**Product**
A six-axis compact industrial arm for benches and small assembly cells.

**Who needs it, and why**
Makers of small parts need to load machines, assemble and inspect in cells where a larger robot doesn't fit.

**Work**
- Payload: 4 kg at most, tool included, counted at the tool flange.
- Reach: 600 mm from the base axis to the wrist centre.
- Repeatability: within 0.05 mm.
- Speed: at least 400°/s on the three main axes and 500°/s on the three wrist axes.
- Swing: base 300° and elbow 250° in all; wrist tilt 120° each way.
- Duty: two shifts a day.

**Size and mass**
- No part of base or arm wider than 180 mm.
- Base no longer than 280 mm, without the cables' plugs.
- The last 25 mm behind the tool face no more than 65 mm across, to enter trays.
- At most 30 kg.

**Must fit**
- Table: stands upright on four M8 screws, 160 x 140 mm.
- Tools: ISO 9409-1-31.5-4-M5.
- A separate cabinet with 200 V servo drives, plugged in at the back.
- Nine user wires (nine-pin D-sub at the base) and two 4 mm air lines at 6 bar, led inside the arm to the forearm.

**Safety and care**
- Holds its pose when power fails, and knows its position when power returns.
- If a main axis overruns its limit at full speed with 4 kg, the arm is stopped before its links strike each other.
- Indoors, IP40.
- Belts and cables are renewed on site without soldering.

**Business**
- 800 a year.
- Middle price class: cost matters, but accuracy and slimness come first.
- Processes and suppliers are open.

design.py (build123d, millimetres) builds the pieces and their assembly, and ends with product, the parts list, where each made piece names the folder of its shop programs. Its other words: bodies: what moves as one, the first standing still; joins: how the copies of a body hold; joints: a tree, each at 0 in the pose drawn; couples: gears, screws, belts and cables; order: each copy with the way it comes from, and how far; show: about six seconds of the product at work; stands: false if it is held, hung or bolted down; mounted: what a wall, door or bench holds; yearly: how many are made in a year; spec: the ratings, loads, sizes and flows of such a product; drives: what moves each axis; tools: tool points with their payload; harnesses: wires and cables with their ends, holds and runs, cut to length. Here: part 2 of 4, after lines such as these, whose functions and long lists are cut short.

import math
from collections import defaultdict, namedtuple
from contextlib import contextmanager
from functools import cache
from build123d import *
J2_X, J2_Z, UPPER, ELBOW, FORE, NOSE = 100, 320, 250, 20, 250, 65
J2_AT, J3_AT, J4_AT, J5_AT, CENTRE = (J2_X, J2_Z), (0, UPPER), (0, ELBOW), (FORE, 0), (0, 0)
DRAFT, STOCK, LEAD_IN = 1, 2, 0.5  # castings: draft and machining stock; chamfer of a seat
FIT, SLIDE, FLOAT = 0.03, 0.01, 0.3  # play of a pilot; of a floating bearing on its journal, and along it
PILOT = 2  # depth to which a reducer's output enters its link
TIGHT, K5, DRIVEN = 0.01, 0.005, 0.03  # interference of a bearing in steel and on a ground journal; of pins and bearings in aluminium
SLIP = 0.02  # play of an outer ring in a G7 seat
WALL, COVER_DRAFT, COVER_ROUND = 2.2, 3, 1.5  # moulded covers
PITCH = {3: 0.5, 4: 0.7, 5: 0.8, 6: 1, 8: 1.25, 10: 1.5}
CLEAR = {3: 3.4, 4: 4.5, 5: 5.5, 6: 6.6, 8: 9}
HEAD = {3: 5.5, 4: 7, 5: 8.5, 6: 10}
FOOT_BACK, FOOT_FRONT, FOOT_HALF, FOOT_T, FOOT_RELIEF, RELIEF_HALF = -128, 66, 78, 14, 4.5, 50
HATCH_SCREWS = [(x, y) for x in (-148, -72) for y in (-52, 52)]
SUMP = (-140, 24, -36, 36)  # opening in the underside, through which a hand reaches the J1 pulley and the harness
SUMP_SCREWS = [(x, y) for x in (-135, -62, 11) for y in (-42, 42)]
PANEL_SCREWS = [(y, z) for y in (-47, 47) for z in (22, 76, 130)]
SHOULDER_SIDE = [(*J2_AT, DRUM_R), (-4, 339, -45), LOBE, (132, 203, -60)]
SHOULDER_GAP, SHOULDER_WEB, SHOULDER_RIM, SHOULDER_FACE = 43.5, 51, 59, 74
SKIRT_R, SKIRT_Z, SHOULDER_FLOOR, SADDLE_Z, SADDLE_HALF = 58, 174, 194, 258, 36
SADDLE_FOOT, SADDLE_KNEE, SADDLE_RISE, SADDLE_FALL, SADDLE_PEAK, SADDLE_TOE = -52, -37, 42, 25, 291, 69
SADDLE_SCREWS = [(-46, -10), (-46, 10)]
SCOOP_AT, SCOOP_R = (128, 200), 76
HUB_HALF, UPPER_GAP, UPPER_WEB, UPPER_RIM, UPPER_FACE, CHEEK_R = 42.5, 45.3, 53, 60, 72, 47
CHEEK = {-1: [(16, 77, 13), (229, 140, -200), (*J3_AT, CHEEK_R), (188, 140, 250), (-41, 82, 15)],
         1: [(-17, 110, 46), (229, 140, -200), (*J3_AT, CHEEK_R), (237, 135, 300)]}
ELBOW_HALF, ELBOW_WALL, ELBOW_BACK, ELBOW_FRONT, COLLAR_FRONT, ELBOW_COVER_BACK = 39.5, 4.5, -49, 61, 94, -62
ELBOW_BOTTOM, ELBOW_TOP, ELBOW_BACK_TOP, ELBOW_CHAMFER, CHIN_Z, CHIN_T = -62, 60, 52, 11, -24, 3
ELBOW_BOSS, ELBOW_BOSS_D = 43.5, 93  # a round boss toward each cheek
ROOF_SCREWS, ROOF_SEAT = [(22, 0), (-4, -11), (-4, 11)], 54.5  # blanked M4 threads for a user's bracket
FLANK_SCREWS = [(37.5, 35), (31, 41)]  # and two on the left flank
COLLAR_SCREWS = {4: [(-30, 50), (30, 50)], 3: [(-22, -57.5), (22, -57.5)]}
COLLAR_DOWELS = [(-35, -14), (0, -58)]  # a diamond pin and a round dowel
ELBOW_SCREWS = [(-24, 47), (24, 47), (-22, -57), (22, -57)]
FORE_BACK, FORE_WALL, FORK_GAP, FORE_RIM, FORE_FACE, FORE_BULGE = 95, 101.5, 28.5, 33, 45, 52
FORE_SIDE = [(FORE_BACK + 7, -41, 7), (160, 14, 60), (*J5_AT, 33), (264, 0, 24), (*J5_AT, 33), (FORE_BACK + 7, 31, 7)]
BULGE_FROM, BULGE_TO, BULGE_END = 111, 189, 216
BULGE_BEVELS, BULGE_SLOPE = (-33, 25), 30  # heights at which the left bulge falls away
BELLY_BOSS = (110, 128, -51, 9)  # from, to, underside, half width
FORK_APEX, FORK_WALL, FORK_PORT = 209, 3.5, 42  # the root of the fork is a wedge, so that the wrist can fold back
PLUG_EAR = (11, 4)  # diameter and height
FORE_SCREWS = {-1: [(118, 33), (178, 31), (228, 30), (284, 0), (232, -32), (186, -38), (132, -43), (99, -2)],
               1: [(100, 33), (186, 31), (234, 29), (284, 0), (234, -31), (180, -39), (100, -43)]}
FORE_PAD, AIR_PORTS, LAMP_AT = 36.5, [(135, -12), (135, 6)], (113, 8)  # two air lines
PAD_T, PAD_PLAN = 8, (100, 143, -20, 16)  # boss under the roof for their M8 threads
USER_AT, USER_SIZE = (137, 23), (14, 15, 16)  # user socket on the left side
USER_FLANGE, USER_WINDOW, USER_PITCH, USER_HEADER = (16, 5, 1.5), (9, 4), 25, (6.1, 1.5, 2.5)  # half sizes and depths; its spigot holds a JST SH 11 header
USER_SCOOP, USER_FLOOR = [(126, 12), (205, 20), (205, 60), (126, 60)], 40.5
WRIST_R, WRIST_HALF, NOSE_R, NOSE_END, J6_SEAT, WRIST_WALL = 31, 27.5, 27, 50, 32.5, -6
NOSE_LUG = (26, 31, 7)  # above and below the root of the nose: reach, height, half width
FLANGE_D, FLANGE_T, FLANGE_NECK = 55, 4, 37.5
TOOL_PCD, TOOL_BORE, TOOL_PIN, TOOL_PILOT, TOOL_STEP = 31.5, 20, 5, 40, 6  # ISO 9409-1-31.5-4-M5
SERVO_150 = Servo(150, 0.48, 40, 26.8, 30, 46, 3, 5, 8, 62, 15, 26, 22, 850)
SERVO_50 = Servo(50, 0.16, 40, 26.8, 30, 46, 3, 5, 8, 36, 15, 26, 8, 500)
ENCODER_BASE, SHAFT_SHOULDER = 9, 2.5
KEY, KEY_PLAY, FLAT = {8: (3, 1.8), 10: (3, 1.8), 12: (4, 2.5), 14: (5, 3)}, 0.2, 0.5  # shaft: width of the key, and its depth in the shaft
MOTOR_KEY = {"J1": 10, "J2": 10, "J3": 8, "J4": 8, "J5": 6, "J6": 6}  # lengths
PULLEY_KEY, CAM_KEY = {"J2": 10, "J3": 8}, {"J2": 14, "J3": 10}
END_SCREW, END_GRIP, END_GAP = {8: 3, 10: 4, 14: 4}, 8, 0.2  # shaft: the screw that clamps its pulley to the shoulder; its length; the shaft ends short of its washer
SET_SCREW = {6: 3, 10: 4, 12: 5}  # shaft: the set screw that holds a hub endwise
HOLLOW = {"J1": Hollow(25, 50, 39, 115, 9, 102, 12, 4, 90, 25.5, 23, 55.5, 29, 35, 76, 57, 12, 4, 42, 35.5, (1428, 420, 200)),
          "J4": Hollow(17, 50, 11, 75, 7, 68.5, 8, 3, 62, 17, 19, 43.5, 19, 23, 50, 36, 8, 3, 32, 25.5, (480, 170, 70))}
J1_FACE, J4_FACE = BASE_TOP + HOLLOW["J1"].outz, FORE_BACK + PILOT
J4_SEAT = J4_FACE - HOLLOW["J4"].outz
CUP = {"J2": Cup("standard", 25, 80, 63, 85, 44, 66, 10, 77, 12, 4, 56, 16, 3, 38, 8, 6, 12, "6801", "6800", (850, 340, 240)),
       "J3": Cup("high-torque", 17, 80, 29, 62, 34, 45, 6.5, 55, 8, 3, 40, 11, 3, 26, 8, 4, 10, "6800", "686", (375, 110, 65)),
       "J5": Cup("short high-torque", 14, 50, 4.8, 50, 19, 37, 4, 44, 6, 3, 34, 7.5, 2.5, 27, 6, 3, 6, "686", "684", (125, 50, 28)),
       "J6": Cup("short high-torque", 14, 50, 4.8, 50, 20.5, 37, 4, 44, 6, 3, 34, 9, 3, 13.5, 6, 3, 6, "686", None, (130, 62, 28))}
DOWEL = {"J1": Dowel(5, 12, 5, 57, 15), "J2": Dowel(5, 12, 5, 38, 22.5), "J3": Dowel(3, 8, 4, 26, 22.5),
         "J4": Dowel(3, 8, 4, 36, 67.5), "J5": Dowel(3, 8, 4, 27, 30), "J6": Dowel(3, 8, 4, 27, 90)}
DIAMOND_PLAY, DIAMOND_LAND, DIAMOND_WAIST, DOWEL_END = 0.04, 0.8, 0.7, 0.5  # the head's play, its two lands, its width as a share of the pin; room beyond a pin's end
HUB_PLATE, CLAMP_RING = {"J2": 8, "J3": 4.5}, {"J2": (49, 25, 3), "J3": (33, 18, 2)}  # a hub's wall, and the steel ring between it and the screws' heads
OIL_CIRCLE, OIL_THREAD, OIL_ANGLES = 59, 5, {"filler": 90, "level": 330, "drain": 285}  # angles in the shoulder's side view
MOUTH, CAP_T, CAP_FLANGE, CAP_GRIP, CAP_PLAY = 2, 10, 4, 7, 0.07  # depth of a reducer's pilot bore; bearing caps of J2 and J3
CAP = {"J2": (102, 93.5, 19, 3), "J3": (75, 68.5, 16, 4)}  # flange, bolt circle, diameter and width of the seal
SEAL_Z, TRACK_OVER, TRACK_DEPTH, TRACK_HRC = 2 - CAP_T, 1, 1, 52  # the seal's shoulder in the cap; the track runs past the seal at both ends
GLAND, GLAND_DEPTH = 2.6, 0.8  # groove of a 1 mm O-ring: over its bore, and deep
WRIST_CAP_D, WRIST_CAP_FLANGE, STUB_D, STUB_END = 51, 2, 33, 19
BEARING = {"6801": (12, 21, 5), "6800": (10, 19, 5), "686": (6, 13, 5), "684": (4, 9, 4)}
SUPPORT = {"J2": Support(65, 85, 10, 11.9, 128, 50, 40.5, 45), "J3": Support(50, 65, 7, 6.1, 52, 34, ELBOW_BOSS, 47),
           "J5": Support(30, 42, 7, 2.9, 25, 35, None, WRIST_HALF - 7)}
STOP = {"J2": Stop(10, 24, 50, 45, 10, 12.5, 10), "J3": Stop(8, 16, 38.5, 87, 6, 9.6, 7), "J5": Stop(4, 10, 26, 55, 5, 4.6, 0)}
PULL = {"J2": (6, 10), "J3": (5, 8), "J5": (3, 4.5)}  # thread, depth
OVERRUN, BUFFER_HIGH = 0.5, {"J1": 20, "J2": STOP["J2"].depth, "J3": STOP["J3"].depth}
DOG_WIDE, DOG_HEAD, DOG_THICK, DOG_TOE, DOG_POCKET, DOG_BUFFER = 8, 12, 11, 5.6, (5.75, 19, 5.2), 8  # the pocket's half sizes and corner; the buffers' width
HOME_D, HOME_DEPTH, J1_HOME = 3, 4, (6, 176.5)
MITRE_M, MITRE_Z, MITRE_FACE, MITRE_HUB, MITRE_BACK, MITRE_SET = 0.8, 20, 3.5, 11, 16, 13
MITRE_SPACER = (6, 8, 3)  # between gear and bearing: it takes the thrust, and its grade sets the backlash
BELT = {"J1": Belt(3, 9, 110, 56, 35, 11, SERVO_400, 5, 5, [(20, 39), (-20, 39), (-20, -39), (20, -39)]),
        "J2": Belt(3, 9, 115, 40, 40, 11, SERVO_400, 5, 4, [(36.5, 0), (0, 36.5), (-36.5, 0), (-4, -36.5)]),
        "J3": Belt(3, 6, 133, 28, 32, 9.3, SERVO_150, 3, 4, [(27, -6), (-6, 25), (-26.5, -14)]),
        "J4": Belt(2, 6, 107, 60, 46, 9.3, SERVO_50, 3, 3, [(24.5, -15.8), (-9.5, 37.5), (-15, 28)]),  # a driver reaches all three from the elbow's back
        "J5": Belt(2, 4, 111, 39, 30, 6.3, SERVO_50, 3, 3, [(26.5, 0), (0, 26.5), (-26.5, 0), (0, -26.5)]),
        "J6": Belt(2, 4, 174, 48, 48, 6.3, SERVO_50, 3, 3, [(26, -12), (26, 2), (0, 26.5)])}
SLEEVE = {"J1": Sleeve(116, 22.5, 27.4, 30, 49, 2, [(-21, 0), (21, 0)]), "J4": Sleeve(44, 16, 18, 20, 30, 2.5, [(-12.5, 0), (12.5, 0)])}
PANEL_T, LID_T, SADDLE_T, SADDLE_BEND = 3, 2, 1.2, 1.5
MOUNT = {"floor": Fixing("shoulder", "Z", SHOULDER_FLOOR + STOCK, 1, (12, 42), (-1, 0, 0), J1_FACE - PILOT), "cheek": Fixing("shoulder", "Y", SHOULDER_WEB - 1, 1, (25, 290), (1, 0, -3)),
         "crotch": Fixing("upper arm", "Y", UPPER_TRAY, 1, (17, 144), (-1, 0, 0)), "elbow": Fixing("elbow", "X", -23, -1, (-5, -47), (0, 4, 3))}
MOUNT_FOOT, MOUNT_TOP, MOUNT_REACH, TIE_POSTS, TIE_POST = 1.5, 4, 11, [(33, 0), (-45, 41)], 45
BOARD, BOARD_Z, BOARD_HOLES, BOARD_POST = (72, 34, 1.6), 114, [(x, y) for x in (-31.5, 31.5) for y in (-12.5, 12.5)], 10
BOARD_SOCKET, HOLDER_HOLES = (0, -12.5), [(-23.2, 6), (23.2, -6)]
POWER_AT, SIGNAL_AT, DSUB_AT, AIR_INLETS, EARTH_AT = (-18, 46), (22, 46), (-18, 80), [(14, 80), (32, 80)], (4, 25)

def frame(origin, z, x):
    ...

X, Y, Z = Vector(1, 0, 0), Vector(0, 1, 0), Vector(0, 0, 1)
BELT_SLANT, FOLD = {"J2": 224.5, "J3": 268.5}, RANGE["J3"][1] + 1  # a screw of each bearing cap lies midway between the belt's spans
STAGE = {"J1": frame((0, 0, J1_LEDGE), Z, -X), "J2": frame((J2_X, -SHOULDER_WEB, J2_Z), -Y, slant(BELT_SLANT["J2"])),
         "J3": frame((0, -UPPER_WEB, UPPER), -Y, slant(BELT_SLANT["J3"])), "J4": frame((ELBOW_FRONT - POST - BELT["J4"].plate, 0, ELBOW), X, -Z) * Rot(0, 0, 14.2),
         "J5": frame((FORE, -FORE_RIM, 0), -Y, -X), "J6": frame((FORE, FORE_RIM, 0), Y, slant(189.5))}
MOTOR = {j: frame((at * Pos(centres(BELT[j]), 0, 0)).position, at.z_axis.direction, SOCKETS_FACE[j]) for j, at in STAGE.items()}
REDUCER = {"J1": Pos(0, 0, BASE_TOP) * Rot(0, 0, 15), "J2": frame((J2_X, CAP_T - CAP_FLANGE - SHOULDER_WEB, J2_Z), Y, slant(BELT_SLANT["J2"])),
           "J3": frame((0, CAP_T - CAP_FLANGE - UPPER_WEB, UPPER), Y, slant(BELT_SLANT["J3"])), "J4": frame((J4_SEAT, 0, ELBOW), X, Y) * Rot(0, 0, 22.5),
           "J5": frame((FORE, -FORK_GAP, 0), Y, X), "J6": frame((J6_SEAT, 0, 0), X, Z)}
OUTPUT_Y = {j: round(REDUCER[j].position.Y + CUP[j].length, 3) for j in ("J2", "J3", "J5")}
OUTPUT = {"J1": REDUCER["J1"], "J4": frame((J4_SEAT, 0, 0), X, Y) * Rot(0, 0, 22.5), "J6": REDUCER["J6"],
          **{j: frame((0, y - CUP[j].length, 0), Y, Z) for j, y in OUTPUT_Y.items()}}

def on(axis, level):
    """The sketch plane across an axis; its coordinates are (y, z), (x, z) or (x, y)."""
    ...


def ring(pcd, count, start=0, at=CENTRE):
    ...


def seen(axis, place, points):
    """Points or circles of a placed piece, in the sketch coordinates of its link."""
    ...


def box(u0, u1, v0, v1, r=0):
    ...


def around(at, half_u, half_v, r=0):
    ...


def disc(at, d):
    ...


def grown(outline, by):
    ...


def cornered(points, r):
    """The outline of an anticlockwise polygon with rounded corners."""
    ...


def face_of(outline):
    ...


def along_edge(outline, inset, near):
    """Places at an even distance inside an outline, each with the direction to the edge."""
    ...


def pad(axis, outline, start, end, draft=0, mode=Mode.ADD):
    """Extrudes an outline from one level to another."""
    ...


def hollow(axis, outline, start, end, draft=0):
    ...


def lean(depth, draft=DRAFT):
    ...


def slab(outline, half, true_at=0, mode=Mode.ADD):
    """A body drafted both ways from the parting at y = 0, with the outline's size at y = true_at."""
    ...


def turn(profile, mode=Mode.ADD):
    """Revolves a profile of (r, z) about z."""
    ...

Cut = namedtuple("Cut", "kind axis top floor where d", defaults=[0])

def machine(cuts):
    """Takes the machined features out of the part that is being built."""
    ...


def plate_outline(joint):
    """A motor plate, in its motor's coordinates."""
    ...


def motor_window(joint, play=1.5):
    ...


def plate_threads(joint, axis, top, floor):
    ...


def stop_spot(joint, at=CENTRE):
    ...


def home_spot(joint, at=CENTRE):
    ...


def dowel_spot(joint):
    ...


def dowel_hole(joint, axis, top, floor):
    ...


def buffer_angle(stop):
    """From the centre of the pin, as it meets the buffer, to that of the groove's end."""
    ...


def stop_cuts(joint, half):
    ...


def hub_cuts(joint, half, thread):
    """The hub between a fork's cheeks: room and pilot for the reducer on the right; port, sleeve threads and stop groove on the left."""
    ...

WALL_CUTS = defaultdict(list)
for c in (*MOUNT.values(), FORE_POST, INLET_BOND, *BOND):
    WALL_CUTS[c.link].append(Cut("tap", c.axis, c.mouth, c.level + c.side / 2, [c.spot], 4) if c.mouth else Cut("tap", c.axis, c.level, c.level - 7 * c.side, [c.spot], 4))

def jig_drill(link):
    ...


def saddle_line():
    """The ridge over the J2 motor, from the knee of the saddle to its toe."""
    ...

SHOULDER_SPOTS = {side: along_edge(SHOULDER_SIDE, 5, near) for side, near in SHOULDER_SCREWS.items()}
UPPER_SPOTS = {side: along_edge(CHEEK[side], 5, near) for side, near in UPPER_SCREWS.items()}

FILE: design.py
def elbow_section(top, roof=0):
    """Across the elbow; roof is the draft's rise at the parting."""
    h, c, low = ELBOW_HALF, ELBOW_CHAMFER, ELBOW_BOTTOM
    outline = [(9 - h, low + 9, 9), (h - 9, low + 9, 9), *cornered([(h, 0), (h, top - c), (h - c, top), (c - h, top), (-h, top - c), (-h, 0)], 8)[1:5]]
    return [outline[0], (0, low - roof + 30, 30), *outline[1:4], (0, top + roof - 30, 30), *outline[4:]] if roof else outline


@cache
def elbow_form():
    with BuildPart() as form:
        loft([on("X", ELBOW_BACK - STOCK) * face_of(elbow_section(ELBOW_BACK_TOP, 0.6)), on("X", ELBOW_FRONT + STOCK) * face_of(elbow_section(ELBOW_TOP, 0.6))], ruled=True)
        hollow("Y", box(42, 57, -20, 36, 4), -ELBOW_HALF, 2.5 - ELBOW_HALF, 20)  # sunk panel
        for side in (-1, 1):
            pad("Y", disc(CENTRE, ELBOW_BOSS_D + 1), side * (ELBOW_BOSS - 14), side * (ELBOW_BOSS + STOCK), 2 * DRAFT)
        hollow("Y", disc(CENTRE, CUP["J3"].od - 1), -ELBOW_BOSS - STOCK, OUTPUT_Y["J3"] - PILOT - STOCK, 2 * DRAFT)
    return form.part


ELBOW_SPOTS = along_edge(elbow_section(ELBOW_BACK_TOP), 4.5, ELBOW_SCREWS)
ELBOW_INSIDE, ELBOW_HUB = ELBOW_HALF - ELBOW_WALL, OUTPUT_Y["J3"] + HUB_PLATE["J3"]
ELBOW_MOUTHS = [cornered([(right, -54), (ELBOW_INSIDE, -54), (ELBOW_INSIDE, top - 15), (16, top), (-16, top), (right, top + right + 18)], 4) for top, right in ((43, -ELBOW_INSIDE), (52, -31))]


@cache
def elbow_core():
    with BuildPart() as core:
        loft([on("X", x) * face_of(mouth) for x, mouth in zip((ELBOW_BACK - STOCK, ELBOW_FRONT + STOCK), ELBOW_MOUTHS)], ruled=True)
        hollow("Y", disc(CENTRE, CUP["J3"].od + 12), -ELBOW_HALF, ELBOW_HUB - 0.5)
        hollow("Y", disc(CENTRE, SUPPORT["J3"].port - 2), -ELBOW_HALF, ELBOW_HUB + STOCK)
        lug = MOUNT["elbow"]  # for the tie mount, behind the J4 motor
        hollow("X", [(*lug.spot, 5.5), (lug.spot[0], ELBOW_BOTTOM, 5.5)], lug.level, lug.level + 7)
    return core.part


ELBOW_CUTS = [
    *(Cut("face", "Y", side * (ELBOW_BOSS + STOCK), side * ELBOW_BOSS, disc(CENTRE, ELBOW_BOSS_D + 3)) for side in (-1, 1)), *hub_cuts("J3", ELBOW_BOSS, 9),
    *(Cut("face", "X", x + way * STOCK, x, box(-41, 41, ELBOW_BOTTOM - 2, ELBOW_TOP + 2)) for x, way in ((ELBOW_FRONT, 1), (ELBOW_BACK, -1))),
    *(Cut("tap", "X", ELBOW_FRONT, ELBOW_FRONT - 2.5 * d, spots, d) for d, spots in COLLAR_SCREWS.items()),
    Cut("ream", "X", ELBOW_FRONT, ELBOW_FRONT - 5, COLLAR_DOWELS, 3 - 2 * TIGHT), Cut("tap", "X", ELBOW_BACK, ELBOW_BACK + 7, ELBOW_SPOTS, 3),
    Cut("bore", "Z", ELBOW_TOP, ROOF_SEAT, ROOF_SCREWS, 9), Cut("tap", "Z", ROOF_SEAT, ROOF_SEAT - 10, ROOF_SCREWS, 4),
    Cut("tap", "Y", ELBOW_HALF, ELBOW_HALF - 8, FLANK_SCREWS, 4),
    *WALL_CUTS["elbow"]]


def make_elbow():
    with BuildPart() as elbow:
        add(elbow_form())
        add(elbow_core(), mode=Mode.SUBTRACT)
        machine(ELBOW_CUTS)
    return elbow.part


J4_FLANGE = J4_SEAT + HOLLOW["J4"].ft
COLLAR_GRIP = {4: 27, 3: 2.5}
CHIN = [(ELBOW_FRONT + CHIN_T, ELBOW_BOTTOM), (COLLAR_FRONT, CHIN_Z)]
COLLAR_CUTS = [
    Cut("bore", "X", ELBOW_FRONT, J4_FLANGE, [J4_AT], HOLLOW["J4"].od + 0.6), Cut("seat", "X", J4_FLANGE, COLLAR_FRONT + 0.5, [J4_AT], HOLLOW["J4"].body),
    Cut("tap", "X", COLLAR_FRONT, J4_FLANGE - 0.5, seen("X", REDUCER["J4"], ring(HOLLOW["J4"].pcd, HOLLOW["J4"].n)), 3),
    plate_threads("J4", "X", ELBOW_FRONT, ELBOW_FRONT + 7), Cut("ream", "X", ELBOW_FRONT, ELBOW_FRONT + 4, COLLAR_DOWELS, 3),
    Cut("ream", "X", COLLAR_FRONT, COLLAR_FRONT - HOME_DEPTH, home_spot("J4", J4_AT), HOME_D),
    *(Cut("drill", "X", ELBOW_FRONT, ELBOW_FRONT + COLLAR_GRIP[d] + 1, spots, CLEAR[d]) for d, spots in COLLAR_SCREWS.items()),
    *(Cut("bore", "X", COLLAR_FRONT, ELBOW_FRONT + COLLAR_GRIP[d], spots, HEAD[d] + 1) for d, spots in COLLAR_SCREWS.items())]


def make_j4_housing():
    with BuildPart() as housing:
        pad("X", elbow_section(ELBOW_TOP), ELBOW_FRONT, COLLAR_FRONT)
        hollow("Y", [(*CHIN[0], 0), (COLLAR_FRONT, ELBOW_BOTTOM, 0), (*CHIN[1], 0)], -ELBOW_HALF - 1, ELBOW_HALF + 1)
        machine(COLLAR_CUTS)
    return housing.part


FORE_SPOTS = {side: along_edge(FORE_SIDE, 3.6, near) for side, near in FORE_SCREWS.items()}


@cache
def forearm_form():
    with BuildPart() as form:
        slab([(u - STOCK * (u < 110), v, r) for u, v, r in FORE_SIDE], FORE_RIM + STOCK, FORE_RIM)
        slab(box(*BELLY_BOSS[:3], BELLY_BOSS[2] + 6, 2), BELLY_BOSS[3])
    return form.part


def wedge(apex):
    return [(apex, 0, 0), (apex - 70, -70, 0), (330, -70, 0), (330, 70, 0), (apex - 70, 70, 0)]


FORK_SLOT = [(FORK_APEX, 0, 0), (FORK_APEX - 27, -27, 0), (FORK_APEX - 27, -60, 0), (310, -60, 0), (310, 55, 0), (FORK_APEX - 27, 55, 0), (FORK_APEX - 27, 27, 0)]
FORK_LAND, FORK_STOCK = 212, 1.5  # from here on both cheeks are milled inside, over the wrist's sweep
FORK_CLEAR = FORK_GAP - FORK_STOCK - 0.5


@cache
def forearm_fork():
    with BuildPart() as fork:
        pad("Y", FORK_SLOT, -FORK_GAP - 0.3, FORK_GAP + 0.3)
        for side in (-1, 1):
            hollow("Y", box(FORK_LAND, 300, -50, 50), side * (FORK_GAP + 1), side * (FORK_GAP - FORK_STOCK))
    return fork.part


@cache
def forearm_core():
    top = FORE_RIM + STOCK
    with BuildPart() as core:
        pad("Y", [(FORE_WALL + 4.5, -40, 3), (160, 14, 56), (*J5_AT, 28), (FORE_WALL + 4.5, 29, 3)], -FORK_GAP, FORK_GAP)
        hollow("Y", wedge(FORK_APEX - FORK_WALL * math.sqrt(2)), -top, top)
        pad("Y", grown(motor_window("J5", 1), -1.5), -top, 0)
        pad("Y", grown(motor_window("J6", 1), -1.5), 0, top)
        pad("Y", cornered([(107, -36), (146, -36), (142, 0), (147, 29.5), (FORE_WALL + 1.5, 27), (FORE_WALL + 1.5, -18)], 6), -top, 0)
        pad("Y", disc(seen("Y", MOTOR["J5"], [CENTRE])[0], SERVO_50.cap_d + 5), 0, top)
        pad("Y", disc(J5_AT, 28), -top, top)
        hollow("Z", box(*PAD_PLAN, 4), FORE_PAD - PAD_T, FORE_PAD)
    return core.part


FOREARM_CUTS = [
    *(Cut("face", "Y", side * (FORE_RIM + STOCK), side * FORE_RIM, grown(FORE_SIDE, 4)) for side in (-1, 1)),
    *(Cut("tap", "Y", side * FORE_RIM, side * FORK_CLEAR, FORE_SPOTS[side], 3) for side in (-1, 1)),
    Cut("seat", "Y", -FORE_RIM, -FORK_CLEAR, [J5_AT], CUP["J5"].mouth), Cut("drill", "Y", -FORE_RIM, -FORK_CLEAR, ring(CUP["J5"].pcd, CUP["J5"].n, at=J5_AT), CLEAR[3]),
    Cut("bore", "Y", -FORE_RIM, GLAND_DEPTH - FORE_RIM, [J5_AT], CUP["J5"].mouth + GLAND),
    Cut("pocket", "Y", -FORE_RIM, 0.5 - FORK_GAP, motor_window("J5", 1)), plate_threads("J5", "Y", -FORE_RIM, 1 - FORK_GAP),
    Cut("pocket", "Y", -FORE_RIM, 20, box(FORE_WALL, FORE_WALL + 14, -26, 26, 6.2)),  # seat for the heads of the J4 screws
    Cut("seat", "Y", FORE_RIM, FORK_CLEAR, [J5_AT], STUB_D), Cut("tap", "Y", FORE_RIM, FORK_CLEAR, seen("Y", STAGE["J6"], ring(CUP["J5"].pcd, 4)), 3),
    Cut("pocket", "Y", FORE_RIM, FORK_GAP - 0.5, motor_window("J6", 1)), plate_threads("J6", "Y", FORE_RIM, FORK_GAP - 1),
    Cut("pocket", "Y", FORE_RIM, FORK_GAP - 1, around(USER_AT, *USER_WINDOW, 3.2)), Cut("tap", "Y", FORE_RIM, FORK_GAP - 1, ring(USER_PITCH, 2, at=USER_AT), 3),
    Cut("face", "X", FORE_BACK - 3, FORE_BACK, box(-35, 35, -50, 40)), Cut("seat", "X", FORE_BACK, J4_FACE, [CENTRE], HOLLOW["J4"].outd),
    Cut("bore", "X", J4_FACE, J4_FACE + 1.5, [CENTRE], HOLLOW["J4"].shaft + 6), Cut("seat", "X", J4_FACE + 1.5, FORE_WALL + 2, [CENTRE], SLEEVE["J4"].seat),
    Cut("tap", "X", J4_FACE + 1.5, FORE_WALL + 1, SLEEVE["J4"].screws, 3), Cut("drill", "X", J4_FACE, FORE_WALL + 1, seen("X", OUTPUT["J4"], ring(HOLLOW["J4"].opcd, HOLLOW["J4"].on)), CLEAR[3]),
    dowel_hole("J4", "X", J4_FACE, FORE_WALL + 1), Cut("ream", "X", FORE_BACK, FORE_WALL + 3, home_spot("J4"), HOME_D),
    Cut("ream", "Y", FORE_RIM, FORK_CLEAR, [stop_spot("J5", J5_AT)], STOP["J5"].d - 2 * TIGHT), Cut("ream", "Y", FORE_RIM, FORK_CLEAR, home_spot("J5", J5_AT), HOME_D),
    Cut("pocket", "X", max(u + r for u, _, r in FORE_SIDE) + 1, FORK_LAND - FORK_STOCK, box(-FORK_GAP, FORK_GAP, -52, 52, 10.5)),
    Cut("drill", "X", FORK_APEX, FORK_APEX - 27, [CENTRE], FORK_PORT),
    Cut("bore", "Z", FORE_PAD + 3, FORE_PAD, AIR_PORTS, 14), Cut("bore", "Z", FORE_PAD + 3, FORE_PAD, [LAMP_AT], 25),
    Cut("tap", "Z", FORE_PAD, FORE_PAD - PAD_T - 1, [*AIR_PORTS, LAMP_AT], 8),
    *WALL_CUTS["forearm"]]


def make_forearm():
    with BuildPart() as forearm:
        add(forearm_form())
        add(forearm_fork(), mode=Mode.SUBTRACT)
        add(forearm_core(), mode=Mode.SUBTRACT)
        machine(FOREARM_CUTS)
        jig_drill("forearm")
    return forearm.part


@cache
def wrist_form():
    with BuildPart() as form:
        slab(disc(CENTRE, 2 * WRIST_R), WRIST_HALF + STOCK, WRIST_HALF)
        revolve(Face(Wire.make_polygon([(0, 0, 0), (0, 0, NOSE_R), (NOSE_END + STOCK, 0, NOSE_R), (NOSE_END + 2 * STOCK, 0, 0)])), Axis.X)
        slab(box(4, NOSE_LUG[0], -NOSE_LUG[1], NOSE_LUG[1], 3), NOSE_LUG[2])
        hollow("Y", disc(CENTRE, CUP["J5"].od - 4), -WRIST_HALF - STOCK, OUTPUT_Y["J5"] - PILOT - STOCK, 3)
        hollow("Y", disc(CENTRE, SUPPORT["J5"].port - 4), WRIST_HALF + STOCK, 1, 3)
    return form.part


J5_FLOOR, J6_SHOULDER = OUTPUT_Y["J5"] - PILOT, MITRE_BACK + MITRE_SPACER[2]
WRIST_CUTS = [
    *(Cut("face", "Y", side * (WRIST_HALF + STOCK), side * WRIST_HALF, box(-33, 33, -33, 33)) for side in (-1, 1)),
    Cut("bore", "Y", -WRIST_HALF, J5_FLOOR, [CENTRE], CUP["J5"].od + 1), Cut("seat", "Y", J5_FLOOR, OUTPUT_Y["J5"], [CENTRE], CUP["J5"].outd),
    Cut("bore", "Y", OUTPUT_Y["J5"], WRIST_WALL + 3, [CENTRE], 21), Cut("drill", "Y", OUTPUT_Y["J5"], WRIST_WALL + 0.5, seen("Y", OUTPUT["J5"], ring(CUP["J5"].opcd, CUP["J5"].on)), 3.2),
    Cut("seat", "Y", WRIST_HALF, SUPPORT["J5"].start, [CENTRE], SUPPORT["J5"].od - DRIVEN), Cut("bore", "Y", SUPPORT["J5"].start, SUPPORT["J5"].start - 1, [CENTRE], 39),
    Cut("bore", "Y", SUPPORT["J5"].start - 1, WRIST_WALL, [CENTRE], SUPPORT["J5"].port),
    dowel_hole("J5", "Y", OUTPUT_Y["J5"], WRIST_WALL + 0.5), *stop_cuts("J5", WRIST_HALF),
    Cut("face", "X", NOSE_END + 2 * STOCK, NOSE_END, box(-28, 28, -28, 28)), Cut("seat", "X", NOSE_END, J6_SEAT, [CENTRE], CUP["J6"].od),
    Cut("drill", "X", J6_SEAT, 14, [CENTRE], 11), Cut("seat", "X", J6_SEAT, J6_SHOULDER, [CENTRE], BEARING["686"][1]),
    Cut("tap", "X", J6_SEAT, J6_SEAT - 5.5, seen("X", REDUCER["J6"], ring(CUP["J6"].pcd, CUP["J6"].n)), 3)]


def make_wrist_housing():
    with BuildPart() as wrist:
        add(wrist_form())
        machine(WRIST_CUTS)
        jig_drill("wrist")
    return wrist.part


# ======================================================================== Moulded covers, plug and buffers
# axis, outline, level of the rim and of the face, edge radius, screw places, thread, thickness under the screw heads
Cover = namedtuple("Cover", "axis outline rim face edge spots screw grip")
COVER = {"Elbow cover": Cover("X", elbow_section(ELBOW_BACK_TOP), ELBOW_BACK, ELBOW_COVER_BACK, 6, ELBOW_SPOTS, 3, 5)}
for hand, sign in (("right", -1), ("left", 1)):
    COVER[f"Shoulder cover {hand}"] = Cover("Y", SHOULDER_SIDE, sign * SHOULDER_RIM, sign * SHOULDER_FACE, 11, SHOULDER_SPOTS[sign], 4, 4)
    COVER[f"Upper arm cover {hand}"] = Cover("Y", CHEEK[sign], sign * UPPER_RIM, sign * UPPER_FACE, 9, UPPER_SPOTS[sign], 4, 4)
    COVER[f"Forearm cover {hand}"] = Cover("Y", FORE_SIDE, sign * FORE_RIM, sign * FORE_BULGE, 4, FORE_SPOTS[sign], 3, 5.6)


def creases(body, rim):
    """The edges at which a body's faces meet at an angle, but for those in the plane of its rim."""
    normals = defaultdict(list)
    for face in body.faces():
        for edge in face.edges():
            normals[edge].append(face.normal_at(edge @ 0.5))
    return [edge for edge, n in normals.items() if n[0].get_angle(n[-1]) > 10 and not rim.contains(edge @ 0.5, 0.01)]


@cache
def cover_form(name, inset):
    """A cover's smooth body, or with inset its room."""
    c = COVER[name]
    out = math.copysign(1, c.face - c.rim)
    with BuildPart() as form:
        if name.startswith("Forearm"):  # bulged over the motors
            pad(c.axis, grown(c.outline, -inset), c.rim, c.face + out, COVER_DRAFT)
            plan = [(80, 0), (310, 0), (310, FORE_FACE), (BULGE_END, FORE_FACE), (BULGE_TO, FORE_BULGE), (BULGE_FROM, FORE_BULGE), (80, FORE_BULGE - 19)]
            plan = cornered([(x, out * y) for x, y in plan][::int(out)], 8)
            pad("Z", grown(plan, -inset), -60, 60, mode=Mode.INTERSECT)
            crown = [f for f in form.faces() if out * f.normal_at().Y > 0.5]
            edges = [e for f in crown for e in f.edges() if sum(e.is_same(other) for g in crown for other in g.edges()) == 1]
        else:
            pad(c.axis, grown(c.outline, -inset), c.rim, c.face - out * inset, COVER_DRAFT)
            edges = form.faces().sort_by(getattr(Axis, c.axis))[-1 if out > 0 else 0].edges()
        fillet(edges, c.edge - inset)
        if name == "Shoulder cover right":  # scooped in front of the lower lobe
            with Locations(frame((SCOOP_AT[0], c.rim - 2 + 1.1 * inset, SCOOP_AT[1]), -Y, X)):
                Cone(SCOOP_R - 30, SCOOP_R + 10, 17, align=(Align.CENTER, Align.CENTER, Align.MIN), mode=Mode.SUBTRACT)
        if name == "Forearm cover left":  # sunk in front of the user socket, and bevelled
            with BuildPart(mode=Mode.SUBTRACT) as recess:
                pad("Y", grown(cornered(USER_SCOOP, 3), inset + 0.5), c.face + 1, USER_FLOOR - inset, COVER_DRAFT)
                fillet(recess.edges().group_by(Axis.Y)[0], COVER_ROUND + inset)
            for z in BULGE_BEVELS:
                bevel = Plane((0, FORE_BULGE, z), X, Y.rotate(Axis.X, math.copysign(BULGE_SLOPE, z)))
                split(bisect_by=bevel.offset(-inset), keep=Keep.BOTTOM)
        if inset and (corners := creases(form.part, on(c.axis, c.rim))):
            fillet(corners, COVER_ROUND)
    return form.part


def notch(spot, width):
    """A slot from a screw out through the cover's edge."""
    u, v, a = spot
    return [(u, v, width / 2), (u + 12 * math.cos(a), v + 12 * math.sin(a), width / 2)]


@cache
def cover_outside(name):
    c = COVER[name]
    out = math.copysign(1, c.face - c.rim)
    top, floor = c.face + out, c.rim + out * c.grip
    with BuildPart() as body:
        add(cover_form(name, 0))
        for spot in c.spots:
            hollow(c.axis, notch(spot, HEAD[c.screw] + 0.7 + 2 * lean(top - floor)), top, floor, DRAFT)
        if name == "Forearm cover left":
            (x, z), (long, _, high) = USER_AT, USER_SIZE
            hollow("Y", grown(box(x - long / 2, x + long / 2, z - high / 2, z + high / 2, 1), 0.6), USER_FLOOR + 1, USER_FLOOR - WALL, COVER_DRAFT)
    return body.part


@cache
def cover_inside(name):
    c = COVER[name]
    out = math.copysign(1, c.face - c.rim)
    top, floor = c.face + out, c.rim + out * (c.grip - WALL)
    with BuildPart() as room:
        add(cover_form(name, WALL))
        for spot in c.spots:
            hollow(c.axis, notch(spot, HEAD[c.screw] + 4 + 2 * lean(top - floor)), top, floor, DRAFT)
            hollow(c.axis, notch(spot, 2 * c.screw + 1.2), floor + out, c.rim - out, DRAFT)
            pad(c.axis, disc(spot[:2], CLEAR[c.screw] + 0.2), c.rim, c.rim + out * c.grip, DRAFT)
    return room.part


def cover_piece(name):
    with BuildPart() as cover:
        add(cover_outside(name))
        add(cover_inside(name), mode=Mode.SUBTRACT)
    return cover.part


def make_elbow_cover():
    return cover_piece("Elbow cover")


def make_shoulder_cover_right():
    return cover_piece("Shoulder cover right")


def make_upper_arm_cover_right():
    return cover_piece("Upper arm cover right")


def make_forearm_cover_right():
    return cover_piece("Forearm cover right")


def make_shoulder_cover_left():
    return cover_piece("Shoulder cover left")


def make_upper_arm_cover_left():
    return cover_piece("Upper arm cover left")


def make_forearm_cover_left():
    return cover_piece("Forearm cover left")


def make_fork_plug():
    inner = FORK_APEX - FORK_WALL * math.sqrt(2)
    with BuildPart() as plug:  # shuts the port through which the J4 screws are driven
        layers = [(disc(CENTRE, FORK_PORT - 1), inner, inner + 1.5), (disc(CENTRE, FORK_PORT + 0.4), inner + 1.5, FORK_APEX)]  # lead-in, sealing band
        layers += [(disc((side * FORK_PORT / 2, 0), PLUG_EAR[0]), FORK_APEX, FORK_APEX + PLUG_EAR[1]) for side in (-1, 1)]  # ears: they stop it, and it is pulled by them
        for outline, back, front in layers:
            with BuildPart():
                pad("X", outline, FORK_APEX - 30, front + 1)
                pad("Y", wedge(back), -30, 30, mode=Mode.INTERSECT)
                hollow("Y", wedge(front), -30, 30)
    return plug.part


def make_j1_buffer():
    half, reach, corner = DOG_POCKET
    with BuildPart() as buffer:  # from the dog's flank to the end of its pocket
        pad("Z", box(DOG_WIDE / 2, reach, -DOG_BUFFER / 2, DOG_BUFFER / 2), 0, BUFFER_HIGH["J1"])
        pad("Z", around(CENTRE, reach, half, corner), 0, BUFFER_HIGH["J1"], mode=Mode.INTERSECT)
    return buffer.part


def groove_buffer(joint):
    """Its back fills the round end of the stop groove, and its face is hollow for the pin"""
    stop = STOP[joint]
    pin = (-2 * stop.r * math.sin(math.radians(buffer_angle(stop) / 2)), 0)
    with BuildPart() as buffer:
        pad("Z", box(pin[0] + stop.d / 4, stop.width, -stop.d / 2, stop.d / 2), 0, BUFFER_HIGH[joint])
        pad("Z", [(*pin, stop.width / 2), (0, 0, stop.width / 2)], 0, BUFFER_HIGH[joint], mode=Mode.INTERSECT)
        holes([pin], stop.d, 0, BUFFER_HIGH[joint])
    return buffer.part


def make_j2_buffer():
    return groove_buffer("J2")


def make_j3_buffer():
    return groove_buffer("J3")


# ======================================================================== Turned pieces
def steps(start, *lengths):
    """One side of a turned profile: (diameter, z up to which it runs), from start on."""
    points = []
    for d, z in lengths:
        points += [(d / 2, start), (d / 2, z)]
        start = z
    return points

def broken(side, outward, c=0.3):
    """The same with every outside edge chamfered."""
    padded, points = [(side[0][0] - outward * 9, side[0][1]), *side, (side[-1][0] - outward * 9, side[-1][1])], []
    for before, (r, z), after in zip(padded, side, padded[2:]):
        if before[1] == z and outward * (r - before[0]) > 2 * c:
            points += [(r - outward * c, z), (r, z + c)]
        elif after[1] == z and outward * (r - after[0]) > 2 * c:
            points += [(r, z - c), (r - outward * c, z)]
        else:
            points.append((r, z))
    return points


def pulley_half(belt):
    return belt.width / 2 + (0.8 if belt.width < 6 else 1.25)


def pulley_z(joint):
    """The middle of the belt, along its reducer's axis."""
    return round((REDUCER[joint].inverse() * STAGE[joint] * Pos(0, 0, BELT[joint].height)).position.Z, 3)


def flat(start, end):
    """The flat of a 6 mm shaft."""
    return Cut("face", "X", 3, 3 - FLAT, box(-3, 3, start, end))


def key_outline(shaft, start, length):
    r = KEY[shaft][0] / 2
    return [(0, start + r, r), (0, start + length - r, r)]


def keyway(shaft, start, length):
    return Cut("pocket", "X", shaft / 2, shaft / 2 - KEY[shaft][1], key_outline(shaft, start, length))


def cam_set(cup):
    return MOUTH + cup.teeth + SET_SCREW[cup.shaft] / 2 + 1


def cam_top(cup):
    return 2 * cam_set(cup) - MOUTH - cup.teeth


def pulley_seat(joint):
    return CUP[joint].shaft - 2 * (joint in CAP)


def cam_hub(cup):
    return cup.shaft + 2 * SET_SCREW[cup.shaft] + 2


Turned = namedtuple("Turned", "outside inside cuts")
SPIGOT, COLLAR_END, SLEEVE_GRIP = MOUTH - 0.2, 3, 5.5
CROSS_PULLEY, STUB_TOP = FORE_RIM + BELT["J6"].height, FORE_RIM + WRIST_CAP_FLANGE
OIL_PORTS = {name: ring(OIL_CIRCLE, 1, BELT_SLANT["J2"] - angle)[0] for name, angle in OIL_ANGLES.items()}
TURNED = {}
for j in ("J2", "J3", "J5"):
    cup = CUP[j]
    (d, od, wide), (journal, _, long), hub = BEARING[cup.bearing], BEARING[cup.pilot], cup.length - cup.hub
    outer, inner = (pulley_z(j) + side * pulley_half(BELT[j]) for side in (-1, 1))
    journals = (d + K5, SPIGOT), (d + 2, COLLAR_END), (d, hub - FLOAT), (journal - SLIDE, hub + long)
    if j == "J5":
        back = FORK_GAP - STUB_TOP
        TURNED["J5 input shaft"] = Turned(steps(outer, *journals), [], [flat(outer, inner), flat(MOUTH + cup.teeth, hub)])
        TURNED["J5 bearing cap"] = Turned(steps(back, (WRIST_CAP_D, FORK_GAP - FORE_RIM), (cup.mouth - FIT, SPIGOT)), steps(back, (od - 2.5, SPIGOT - wide), (od + SLIP, SPIGOT)),
                                          [Cut("drill", "Z", back, back + WRIST_CAP_FLANGE, ring(cup.pcd, cup.n), CLEAR[3])])
        continue
    (flange, pcd, seal, _), far, seat = CAP[j], SUPPORT[j], pulley_seat(j)
    TURNED[f"{j} input shaft"] = Turned(steps(outer + END_GAP, (seat, inner), *journals), [],
                                        [keyway(seat, outer - 3, PULLEY_KEY[j] + END_GAP + 3), keyway(d, cam_top(cup) - CAM_KEY[j], CAM_KEY[j]),
                                         Cut("tap", "Z", outer + END_GAP, outer + END_GRIP, [CENTRE], END_SCREW[seat])])
    across, bore, thick = CLAMP_RING[j]
    TURNED[f"{j} clamp ring"] = Turned(steps(0, (across, thick)), steps(0, (bore, thick)), [Cut("drill", "Z", thick, 0, ring(cup.opcd, cup.on), CLEAR[cup.om])])
    TURNED[f"{j} bearing cap"] = Turned(steps(-CAP_T, (flange, CAP_FLANGE - CAP_T), (cup.od + 0.5 - CAP_PLAY, 0), (cup.mouth - FIT, SPIGOT)),
                                        steps(-CAP_T, (d + 2, SEAL_Z), (seal, SPIGOT - wide), (od + SLIP, SPIGOT)),
                                        [Cut("drill", "Z", -CAP_T, CAP_FLANGE - CAP_T, ring(pcd, 8), CLEAR[cup.screw]), Cut("drill", "Z", -CAP_T, 0, ring(cup.pcd, cup.n, 180 / cup.n), CLEAR[cup.screw]),
                                         Cut("bore", "Z", -CAP_T, -CAP_GRIP, ring(cup.pcd, cup.n, 180 / cup.n), HEAD[cup.screw] + 1),
                                         *[Cut("tap", "Z", -CAP_T, SPIGOT, list(OIL_PORTS.values()), OIL_THREAD)] * (j == "J2")])
    lip = far.start + far.width + FLOAT - far.seat
    TURNED[f"{j} support sleeve"] = Turned(steps(-3, (far.port - FIT, 0), (far.bore - SLIDE, lip), (far.bore + 4, lip + 1.2)),
                                           [(far.port / 2 - 1, -3), (far.port / 2 - 1.5, -2), (far.port / 2 - 1.5, lip - 1.5), (far.port / 2 - 1.1, lip + 0.4), (far.port / 2 - 0.3, lip + 1.2)],
                                           [Cut("drill", "Z", lip + 1.2, 0, ring(far.port + 7, 6), CLEAR[3]), Cut("bore", "Z", lip + 1.2, SLEEVE_GRIP, ring(far.port + 7, 6), 6)])
J6_TIP, CROSS_ENDS = J6_SEAT + cam_top(CUP["J6"]), [CROSS_PULLEY + side * pulley_half(BELT["J6"]) for side in (-1, 1)]
TURNED["J6 input shaft"] = Turned(steps(6, (6 + K5, J6_SHOULDER + 5), (8, J6_SEAT - 5), (6 + K5, J6_TIP)), [], [flat(6, MITRE_BACK + 1), flat(J6_SEAT + MOUTH + CUP["J6"].teeth, J6_TIP)])
TURNED["J6 cross shaft"] = Turned(steps(6, (6 + K5, STUB_END + 5), (8, STUB_TOP - 6), (6 + K5, CROSS_ENDS[1])), [], [flat(6, MITRE_BACK + 1), flat(*CROSS_ENDS)])
TURNED["Wrist stub axle"] = Turned(steps(STUB_END, (SUPPORT["J5"].bore - SLIDE, WRIST_HALF + FLOAT), (STUB_D - FIT, FORE_RIM), (WRIST_CAP_D, STUB_TOP)), steps(STUB_END, (BEARING["686"][1] + SLIP, STUB_TOP - 1), (10.5, STUB_TOP)),
                                   [Cut("drill", "Z", STUB_TOP, FORE_RIM, ring(CUP["J5"].pcd, 4), CLEAR[3])])
TURNED["J6 bearing retainer"] = Turned(steps(0, (CUP["J6"].mouth - FIT, MOUTH - 0.1)), steps(0, (10.5, MOUTH - 0.1)), [])
J6_FACE, TOOL_FLOOR = J6_SEAT + CUP["J6"].length, NOSE - TOOL_STEP - CUP["J6"].om  # the screws' heads lie under the tool's bore
TURNED["Tool flange"] = Turned(steps(J6_FACE - PILOT, (FLANGE_NECK, NOSE - TOOL_STEP - FLANGE_T), (FLANGE_D, NOSE - TOOL_STEP), (TOOL_PILOT - 2 * SLIDE, NOSE)),
                               steps(J6_FACE - PILOT, (CUP["J6"].outd, J6_FACE), (7, TOOL_FLOOR), (TOOL_BORE, NOSE)),
                               [Cut("drill", "Z", TOOL_FLOOR, J6_FACE, ring(CUP["J6"].opcd, CUP["J6"].on), CLEAR[3]), Cut("tap", "Z", NOSE, NOSE - 8, ring(TOOL_PCD, 4, 45), 5),
                                Cut("ream", "Z", NOSE, NOSE - TOOL_STEP, ring(TOOL_PCD, 1), TOOL_PIN), Cut("ream", "Z", J6_FACE, J6_FACE + DOWEL["J6"].length - DOWEL["J6"].head + DOWEL_END, dowel_spot("J6"), DOWEL["J6"].d - 2 * TIGHT),
                                Cut("ream", "Z", NOSE - TOOL_STEP, NOSE - TOOL_STEP - FLANGE_T - 0.5, home_spot("J6"), HOME_D)])
for j, seat, wall in (("J1", J1_FACE + 2, SHOULDER_FLOOR), ("J4", J4_FACE + 1.5, FORE_WALL)):
    tube = SLEEVE[j]
    r, face = tube.bore / 2, wall + tube.t
    tail = [(tube.tube / 2 - 0.6, tube.end), (r + 0.1, tube.end + 1), (r, tube.end + 3)]  # both mouths are flared
    TURNED[f"{j} cable sleeve"] = Turned(steps(tube.end, (tube.tube, seat), (tube.seat - 2 * FIT, wall), (tube.flange, face)),
                                         [*tail, (r, seat + 1), (tube.seat / 2 - 0.3, face)], [Cut("drill", "Z", face, wall, tube.screws, CLEAR[3])])
TURNED = {name: Turned(broken(t.outside, 1), broken(t.inside, -1) if t.inside and "sleeve" not in name else t.inside, t.cuts) for name, t in TURNED.items()}


def turned_blank(name):
    outside, inside, _ = TURNED[name]
    with BuildPart() as blank:
        turn(outside + (inside or [(0, outside[0][1]), (0, outside[-1][1])])[::-1])
    return blank.part


def turned_piece(name):
    with BuildPart() as piece:
        add(turned_blank(name))
        machine(TURNED[name].cuts)
    return piece.part


def make_j2_input_shaft():
    return turned_piece("J2 input shaft")


def make_j2_bearing_cap():
    return turned_piece("J2 bearing cap")


def make_j2_support_sleeve():
    return turned_piece("J2 support sleeve")


def make_j2_clamp_ring():
    return turned_piece("J2 clamp ring")


def make_j3_clamp_ring():
    return turned_piece("J3 clamp ring")


def make_j3_input_shaft():
    return turned_piece("J3 input shaft")


def make_j3_bearing_cap():
    return turned_piece("J3 bearing cap")


def make_j3_support_sleeve():
    return turned_piece("J3 support sleeve")


def make_j5_input_shaft():
    return turned_piece("J5 input shaft")


def make_j5_bearing_cap():
    return turned_piece("J5 bearing cap")


def make_j6_input_shaft():
    return turned_piece("J6 input shaft")


def make_j6_cross_shaft():
    return turned_piece("J6 cross shaft")


def make_wrist_stub_axle():
    return turned_piece("Wrist stub axle")


def make_j6_bearing_retainer():
    return turned_piece("J6 bearing retainer")


def make_tool_flange():
    return turned_piece("Tool flange")


def make_j1_cable_sleeve():
    return turned_piece("J1 cable sleeve")


def make_j4_cable_sleeve():
    return turned_piece("J4 cable sleeve")


# ======================================================================== Sheet pieces
def motor_bolts(joint):
    motor = BELT[joint].motor
    return ring(motor.pcd, 4, 45) if motor.side > 40 else ring(motor.pcd, 2, 135 if joint == "J6" else 45)


def slots(joint):
    """The belt is tensioned by sliding the motor's plate along these."""
    way, belt = (MOTOR[joint].inverse() * STAGE[joint]).x_axis.direction * 0.8, BELT[joint]
    return [[(u + s * way.X, v + s * way.Y, CLEAR[belt.screw] / 2) for s in (-1, 1)] for u, v in belt.ears]


POWER_D, SIGNAL_D, AIR_D, DSUB_PITCH = 32, 28, 8, 25
SOCKET_BACK, SOCKET_PINS = 10, {POWER_D: ring(23, 16) + ring(12, 8) + [CENTRE], SIGNAL_D: ring(20, 22) + ring(15, 17) + ring(10, 11) + ring(5, 6)}
# DE-9 plug, IEC 60807-3: contacts 1 to 5 in the upper row, 6 to 9 in the lower; the screens' drains are soldered to the shell.
DSUB_STEP, DSUB_ROWS, DSUB_SHELL = 2.77, 2.84, (0, -5)
DSUB_PINS = {**{k: ((k - 3) * DSUB_STEP, DSUB_ROWS / 2) for k in range(1, 6)}, **{k: ((k - 7.5) * DSUB_STEP, -DSUB_ROWS / 2) for k in range(6, 10)}, "shell": DSUB_SHELL}
DSUB_SCREWS, BOARD_POSTS = ring(DSUB_PITCH, 2, at=DSUB_AT), [(y, BOARD_Z + z) for y, z in BOARD_HOLES]
Flat = namedtuple("Flat", "thickness outline openings threads")
SHEET = {f"{j} motor plate": Flat(b.plate, plate_outline(j), [disc(CENTRE, b.motor.pilot + 0.3), *slots(j)], {b.motor.screw: motor_bolts(j)}) for j, b in BELT.items()}
SHEET["J1 motor plate"].openings.extend(disc((0, y), 6) for y in (-39, 39))  # for the hooks of the belt tensioner
SHEET["Base cover"] = Flat(LID_T, box(-158, -61, -57, 57, 8), [disc(p, CLEAR[3]) for p in HATCH_SCREWS], {})
SHEET["Bottom plate"] = Flat(LID_T, box(SUMP[0] - 5, SUMP[1] + 5, 2 - RELIEF_HALF, RELIEF_HALF - 2, 8), [disc(p, CLEAR[3]) for p in SUMP_SCREWS], {})
SHEET["Connector plate"] = Flat(PANEL_T, box(-53, 53, 10, 142, 5),
                                [disc(POWER_AT, POWER_D + 0.3), disc(SIGNAL_AT, SIGNAL_D + 0.3), box(DSUB_AT[0] - 9.5, DSUB_AT[0] + 9.5, DSUB_AT[1] - 5.5, DSUB_AT[1] + 5.5, 2),
                                 *(disc(p, AIR_D + 0.3) for p in AIR_INLETS), *(disc(p, CLEAR[4]) for p in PANEL_SCREWS), *(disc(p, CLEAR[3]) for p in BOARD_POSTS)],
                                {3: DSUB_SCREWS, 4: [EARTH_AT]})


def sheet_piece(name):
    thickness, outline, openings, threads = SHEET[name]
    with BuildPart() as sheet:
        with BuildSketch():
            add(face_of(outline))
            add([face_of(o) for o in [*openings, *(disc(p, d) for d, spots in threads.items() for p in spots)]], mode=Mode.SUBTRACT)
        extrude(amount=thickness)
    return sheet.part


def make_j1_motor_plate():
    return sheet_piece("J1 motor plate")


def make_j2_motor_plate():
    return sheet_piece("J2 motor plate")


def make_j3_motor_plate():
    return sheet_piece("J3 motor plate")


def make_j4_motor_plate():
    return sheet_piece("J4 motor plate")


def make_j5_motor_plate():
    return sheet_piece("J5 motor plate")


def make_j6_motor_plate():
    return sheet_piece("J6 motor plate")


def make_base_cover():
    return sheet_piece("Base cover")


def make_bottom_plate():
    return sheet_piece("Bottom plate")


def make_connector_plate():
    return sheet_piece("Connector plate")


def saddle_bends():
    """The centres of the saddle's two bends, and the end of its top face."""
    knee, peak, toe = saddle_line()
    rise, top = math.tan(math.radians(SADDLE_RISE)), SADDLE_Z + SADDLE_T
    line = [(toe[0] - 2, toe[1] + lean(2, SADDLE_FALL)), peak, (knee[0] + SADDLE_T / rise, top), (SADDLE_FOOT, top), (0, 0)]
    return cornered(line, SADDLE_BEND)[2][:2], cornered(line, SADDLE_BEND + SADDLE_T)[1][:2], line[0]


SADDLE_WIDTH, SADDLE_HEEL, SADDLE_CROP = SADDLE_HALF - 0.4, 15, -41


def make_shoulder_saddle():
    knee, peak, toe = saddle_bends()
    under = Vector(*toe) - Vector(math.sin(math.radians(SADDLE_FALL)), math.cos(math.radians(SADDLE_FALL))) * SADDLE_T
    with BuildPart() as saddle:
        pad("Y", [(SADDLE_FOOT, SADDLE_Z, 0), (*knee, SADDLE_BEND + SADDLE_T), (*peak, -SADDLE_BEND), (under.X, under.Y, 0), (*toe, 0),
                  (*peak, SADDLE_BEND + SADDLE_T), (*knee, -SADDLE_BEND), (SADDLE_FOOT, SADDLE_Z + SADDLE_T, 0)], -SADDLE_WIDTH, SADDLE_WIDTH)
        pad("Z", [(SADDLE_FOOT, SADDLE_HEEL, 0), (SADDLE_FOOT, -SADDLE_HEEL, 0), (SADDLE_CROP, -SADDLE_WIDTH, 0), (SADDLE_CROP, -50, 0), (100, -50, 0),
                  (100, 50, 0), (SADDLE_CROP, 50, 0), (SADDLE_CROP, SADDLE_WIDTH, 0)], SADDLE_Z - 1, SADDLE_PEAK + 1, mode=Mode.INTERSECT)
        holes(SADDLE_SCREWS, CLEAR[3], SADDLE_Z, SADDLE_Z + SADDLE_T)
    return saddle.part


def make_battery_board():
    with BuildPart() as board:
        with BuildSketch():
            Rectangle(*BOARD[:2])
            with Locations(*BOARD_HOLES):
                Circle(1.6, mode=Mode.SUBTRACT)
            with Locations(*HOLDER_HOLES):
                Circle(1.3, mode=Mode.SUBTRACT)
        extrude(amount=BOARD[2])
    return board.part


# ======================================================================== Bought pieces
def hexagon(af):
    return [(*p, 0) for p in ring(af / math.cos(math.pi / 6), 6)]


def holes(spots, d, start, end):
    with Locations(*[(*p, (start + end) / 2) for p in spots]):
        Cylinder(d / 2, abs(end - start), mode=Mode.SUBTRACT)


def set_screw_hole(bore, z):
    hollow("X", disc((0, z), SET_SCREW[bore]), 0, 40)


def driving_bore(shaft, start, end, tight=0):
    """A hub's bore, with a keyway or D-shaped."""
    with BuildSketch(Plane.XY.offset(start), mode=Mode.PRIVATE) as bore:
        Circle((shaft - tight) / 2)
        if shaft in KEY:
            wide, deep = KEY[shaft]
            Rectangle(shaft / 2 - deep + wide + KEY_PLAY, wide, align=(Align.MIN, Align.CENTER))
        else:
            split(bisect_by=Plane.YZ.offset(shaft / 2 - FLAT), keep=Keep.BOTTOM)
    extrude(bore.sketch, amount=end - start, mode=Mode.SUBTRACT)


def make_key(shaft, length):
    with BuildPart() as key:
        pad("X", key_outline(shaft, 0, length), 0, KEY[shaft][0])
    return key.part


def threads(spots, d, start, end, male=False, pitch=None):
    return [{"male": male, "d": d, "pitch": pitch or PITCH[d], "from": [*p, start], "to": [*p, end]} for p in spots]


def driving_face(shaft):
    """From a shaft's axis to the back of its key, or to its flat."""
    return shaft / 2 + (KEY[shaft][0] - KEY[shaft][1] if shaft in KEY else -FLAT)


def set_thread(bore, outside, z):
    return [{"male": False, "d": SET_SCREW[bore], "pitch": PITCH[SET_SCREW[bore]], "from": [driving_face(bore) + KEY_PLAY, 0, z], "to": [outside / 2, 0, z]}]


def make_ring(bore, od, width):
    with BuildPart() as piece:
        turn(steps(0, (od, width)) + steps(0, (bore, width))[::-1])
    return piece.part


def make_race(bore, od, width, outer):
    """One ring of a ball bearing."""
    split = bore + 0.32 * (od - bore)
    return make_ring(split + 0.1, od, width) if outer else make_ring(bore, split, width)


def make_o_ring(bore):
    with BuildPart() as seal:
        Torus(bore / 2 + 0.5, 0.5)
    return seal.part


def make_shaft_seal(joint):
    """Its rubber jacket is larger than the bore."""
    return make_ring(CUP[joint].shaft, CAP[joint][2] + 0.2, CAP[joint][3])


def make_cap_screw(d, length):
    with BuildPart() as screw:
        turn([(0, -length), *steps(-length, (d, 0), (HEAD[d], 0.9 * d)), (0.45 * HEAD[d], d), (0, d)])
        hollow("Z", hexagon({3: 2.5, 4: 3, 5: 4, 6: 5}[d]), d, 0.45 * d)
    return screw.part


def make_button_screw(d, length):
    head, high = 1.9 * d, 0.55 * d
    with BuildPart() as screw:
        turn([(0, -length), *steps(-length, (d, 0), (head, 0.15 * high)), (0.455 * head, 0.4 * high), (0.21 * head, high), (0, high)])
        hollow("Z", hexagon({3: 2, 4: 2.5}[d]), high, 0.2 * d)
    return screw.part


def make_set_screw(d, length):
    with BuildPart() as screw:
        turn([(0, -length), (0.38 * d, -length), (d / 2, 0.12 * d - length), (d / 2, 0), (0, 0)])
        hollow("Z", hexagon(d / 2), 0, -d / 2)
    return screw.part


def make_pin(d, length):
    with BuildPart() as pin:
        turn([(0, 0), *broken(steps(0, (d, length)), 1, d / 10), (0, length)])
    return pin.part


def make_stop_pin(joint):
    stop, (thread, depth) = STOP[joint], PULL[joint]
    with BuildPart() as pin:
        turn([(0, 0), *broken(steps(0, (stop.d, stop.length)), 1, stop.d / 10), (0, stop.length)])
        holes([CENTRE], thread, stop.length, stop.length - depth)
    return pin.part


def make_diamond_pin(d, length, head):
    """Its head is relieved along x."""
    relief = [(DIAMOND_LAND / 2, d / 2), (DIAMOND_WAIST * d / 2, 0), (DIAMOND_LAND / 2, -d / 2), (d, -d / 2), (d, d / 2)]
    with BuildPart() as pin:
        turn([(0, 0), *broken(steps(0, (d, length - head), (d - DIAMOND_PLAY, length)), 1, d / 10), (0, length)])
        for side in (-1, 1):
            hollow("Z", [(side * u, side * v, 0) for u, v in relief], length - head, length)
    return pin.part


def make_nut(d, af, height):
    with BuildPart() as nut:
        pad("Z", hexagon(af), 0, height)
        holes([CENTRE], d, 0, height)
    return nut.part


def make_pillar(d, length, stud):
    with BuildPart() as pillar:
        pad("Z", hexagon(HEAD[d]), 0, length)
        holes([CENTRE], d, length, length - 7 if stud else 0)
        if stud:
            pad("Z", disc(CENTRE, d), 0, -stud)
    return pillar.part


def make_tie_mount():
    with BuildPart() as mount:
        pad("Z", box(-4, MOUNT_REACH + 4, -4.5, 4.5, 1), 0, MOUNT_FOOT)
        pad("Z", box(MOUNT_REACH - 4, MOUNT_REACH + 4, -4.5, 4.5, 1), MOUNT_FOOT, MOUNT_TOP)
        hollow("X", box(-2.6, 2.6, MOUNT_FOOT, MOUNT_TOP - 1), MOUNT_REACH - 4, MOUNT_REACH + 4)
        holes([CENTRE], CLEAR[4], 0, MOUNT_FOOT)
    return mount.part


def servo_block(m, start, end):
    """A length of the motor's square body, relieved at the corners for its screws."""
    pad("Z", box(-m.side / 2, m.side / 2, -m.side / 2, m.side / 2), start, end)
    for u, v in ring(m.pcd, 4, 45):
        hollow("Z", [(u, v, HEAD[m.screw] / 2 + 1.2), (2 * u, 2 * v, 14)], start, end)


def servo_sockets(m):
    """The power and brake socket and the encoder socket: on the +x side, but on the back of the 150 W motor, which lies deep in the neck."""
    back = -m.stator - m.brake - ENCODER_BASE
    if m is SERVO_150:
        ledge = (m.side + m.cap_d) / 4 + 0.5
        return frame((0, -ledge, back), -Z, X), frame((-ledge, 0, back), -Z, Y)
    return [frame((m.side / 2 + 0.5, 0, z), X, Y) for z in (7 - m.stator, back + ENCODER_BASE / 2)]


def socket_pad(m, which, wide, high):
    if m is not SERVO_150:
        with Locations(servo_sockets(m)[which]):
            Box(wide, high, 0.5, align=(Align.CENTER, Align.CENTER, Align.MAX))


def make_servo_stator(m):
    half = m.side / 2
    with BuildPart() as stator:
        pad("Z", box(-half, half, -half, half, (half * math.sqrt(2) - m.corner) / (math.sqrt(2) - 1)), 0, -m.flange)
        pad("Z", disc(CENTRE, m.pilot), 0, 2)
        servo_block(m, -m.flange, -m.stator)
        socket_pad(m, 0, 20, 10)
        holes(ring(m.pcd, 4, 45), CLEAR[m.screw], 0, -m.flange)
        turn([(0, -m.stator), *steps(-m.stator, (half + 1, -m.flange - 2), (m.shaft + 3.1, 2)), (0, 2)], Mode.SUBTRACT)
    return stator.part


def washer_level(belt):
    """Where the end washer bears, over the motor's face; in the wider pulleys it is sunk."""
    return belt.height + pulley_half(belt) - 2.25 * (belt.width >= 6)


def make_servo_rotor(joint):
    m, tip = BELT[joint].motor, washer_level(BELT[joint]) - END_GAP
    back = -m.stator - m.brake
    with BuildPart() as rotor:  # code disc, brake disc, magnets, shaft
        turn([(0, back - 5), *steps(back - 5, (0.55 * m.side, back - 4), (m.shaft, -m.stator - 4), (0.7 * m.side, -m.stator - 1), (m.shaft, 2 - m.stator),
                                    (m.side / 2, -m.flange - 2.1), (m.shaft + 3, SHAFT_SHOULDER), (m.shaft, tip)), (0, tip)])
        machine([keyway(m.shaft, tip - MOTOR_KEY[joint], MOTOR_KEY[joint] + 3)])
        holes([CENTRE], END_SCREW[m.shaft], tip, tip - END_GRIP)
    return rotor.part


def make_servo_brake(m):
    with BuildPart() as brake:
        servo_block(m, -m.stator, -m.stator - m.brake)
        holes([CENTRE], 0.7 * m.side + 1, -m.stator, -m.stator - 4.1)
        holes([CENTRE], m.shaft + 0.1, -m.stator, -m.stator - m.brake)
    return brake.part


def make_servo_encoder(m):
    back = -m.stator - m.brake
    with BuildPart() as encoder:
        servo_block(m, back, back - ENCODER_BASE)
        pad("Z", disc(CENTRE, m.cap_d), back, back - ENCODER_BASE - m.cap)
        fillet(encoder.edges().group_by(Axis.Z)[0], 3)
        socket_pad(m, 1, 11, 6)
        holes([CENTRE], 0.55 * m.side + 1, back, back - 7)
    return encoder.part


def dowel_seat(joint, face):
    holes(dowel_spot(joint), DOWEL[joint].d, face, face - DOWEL[joint].head - DOWEL_END)
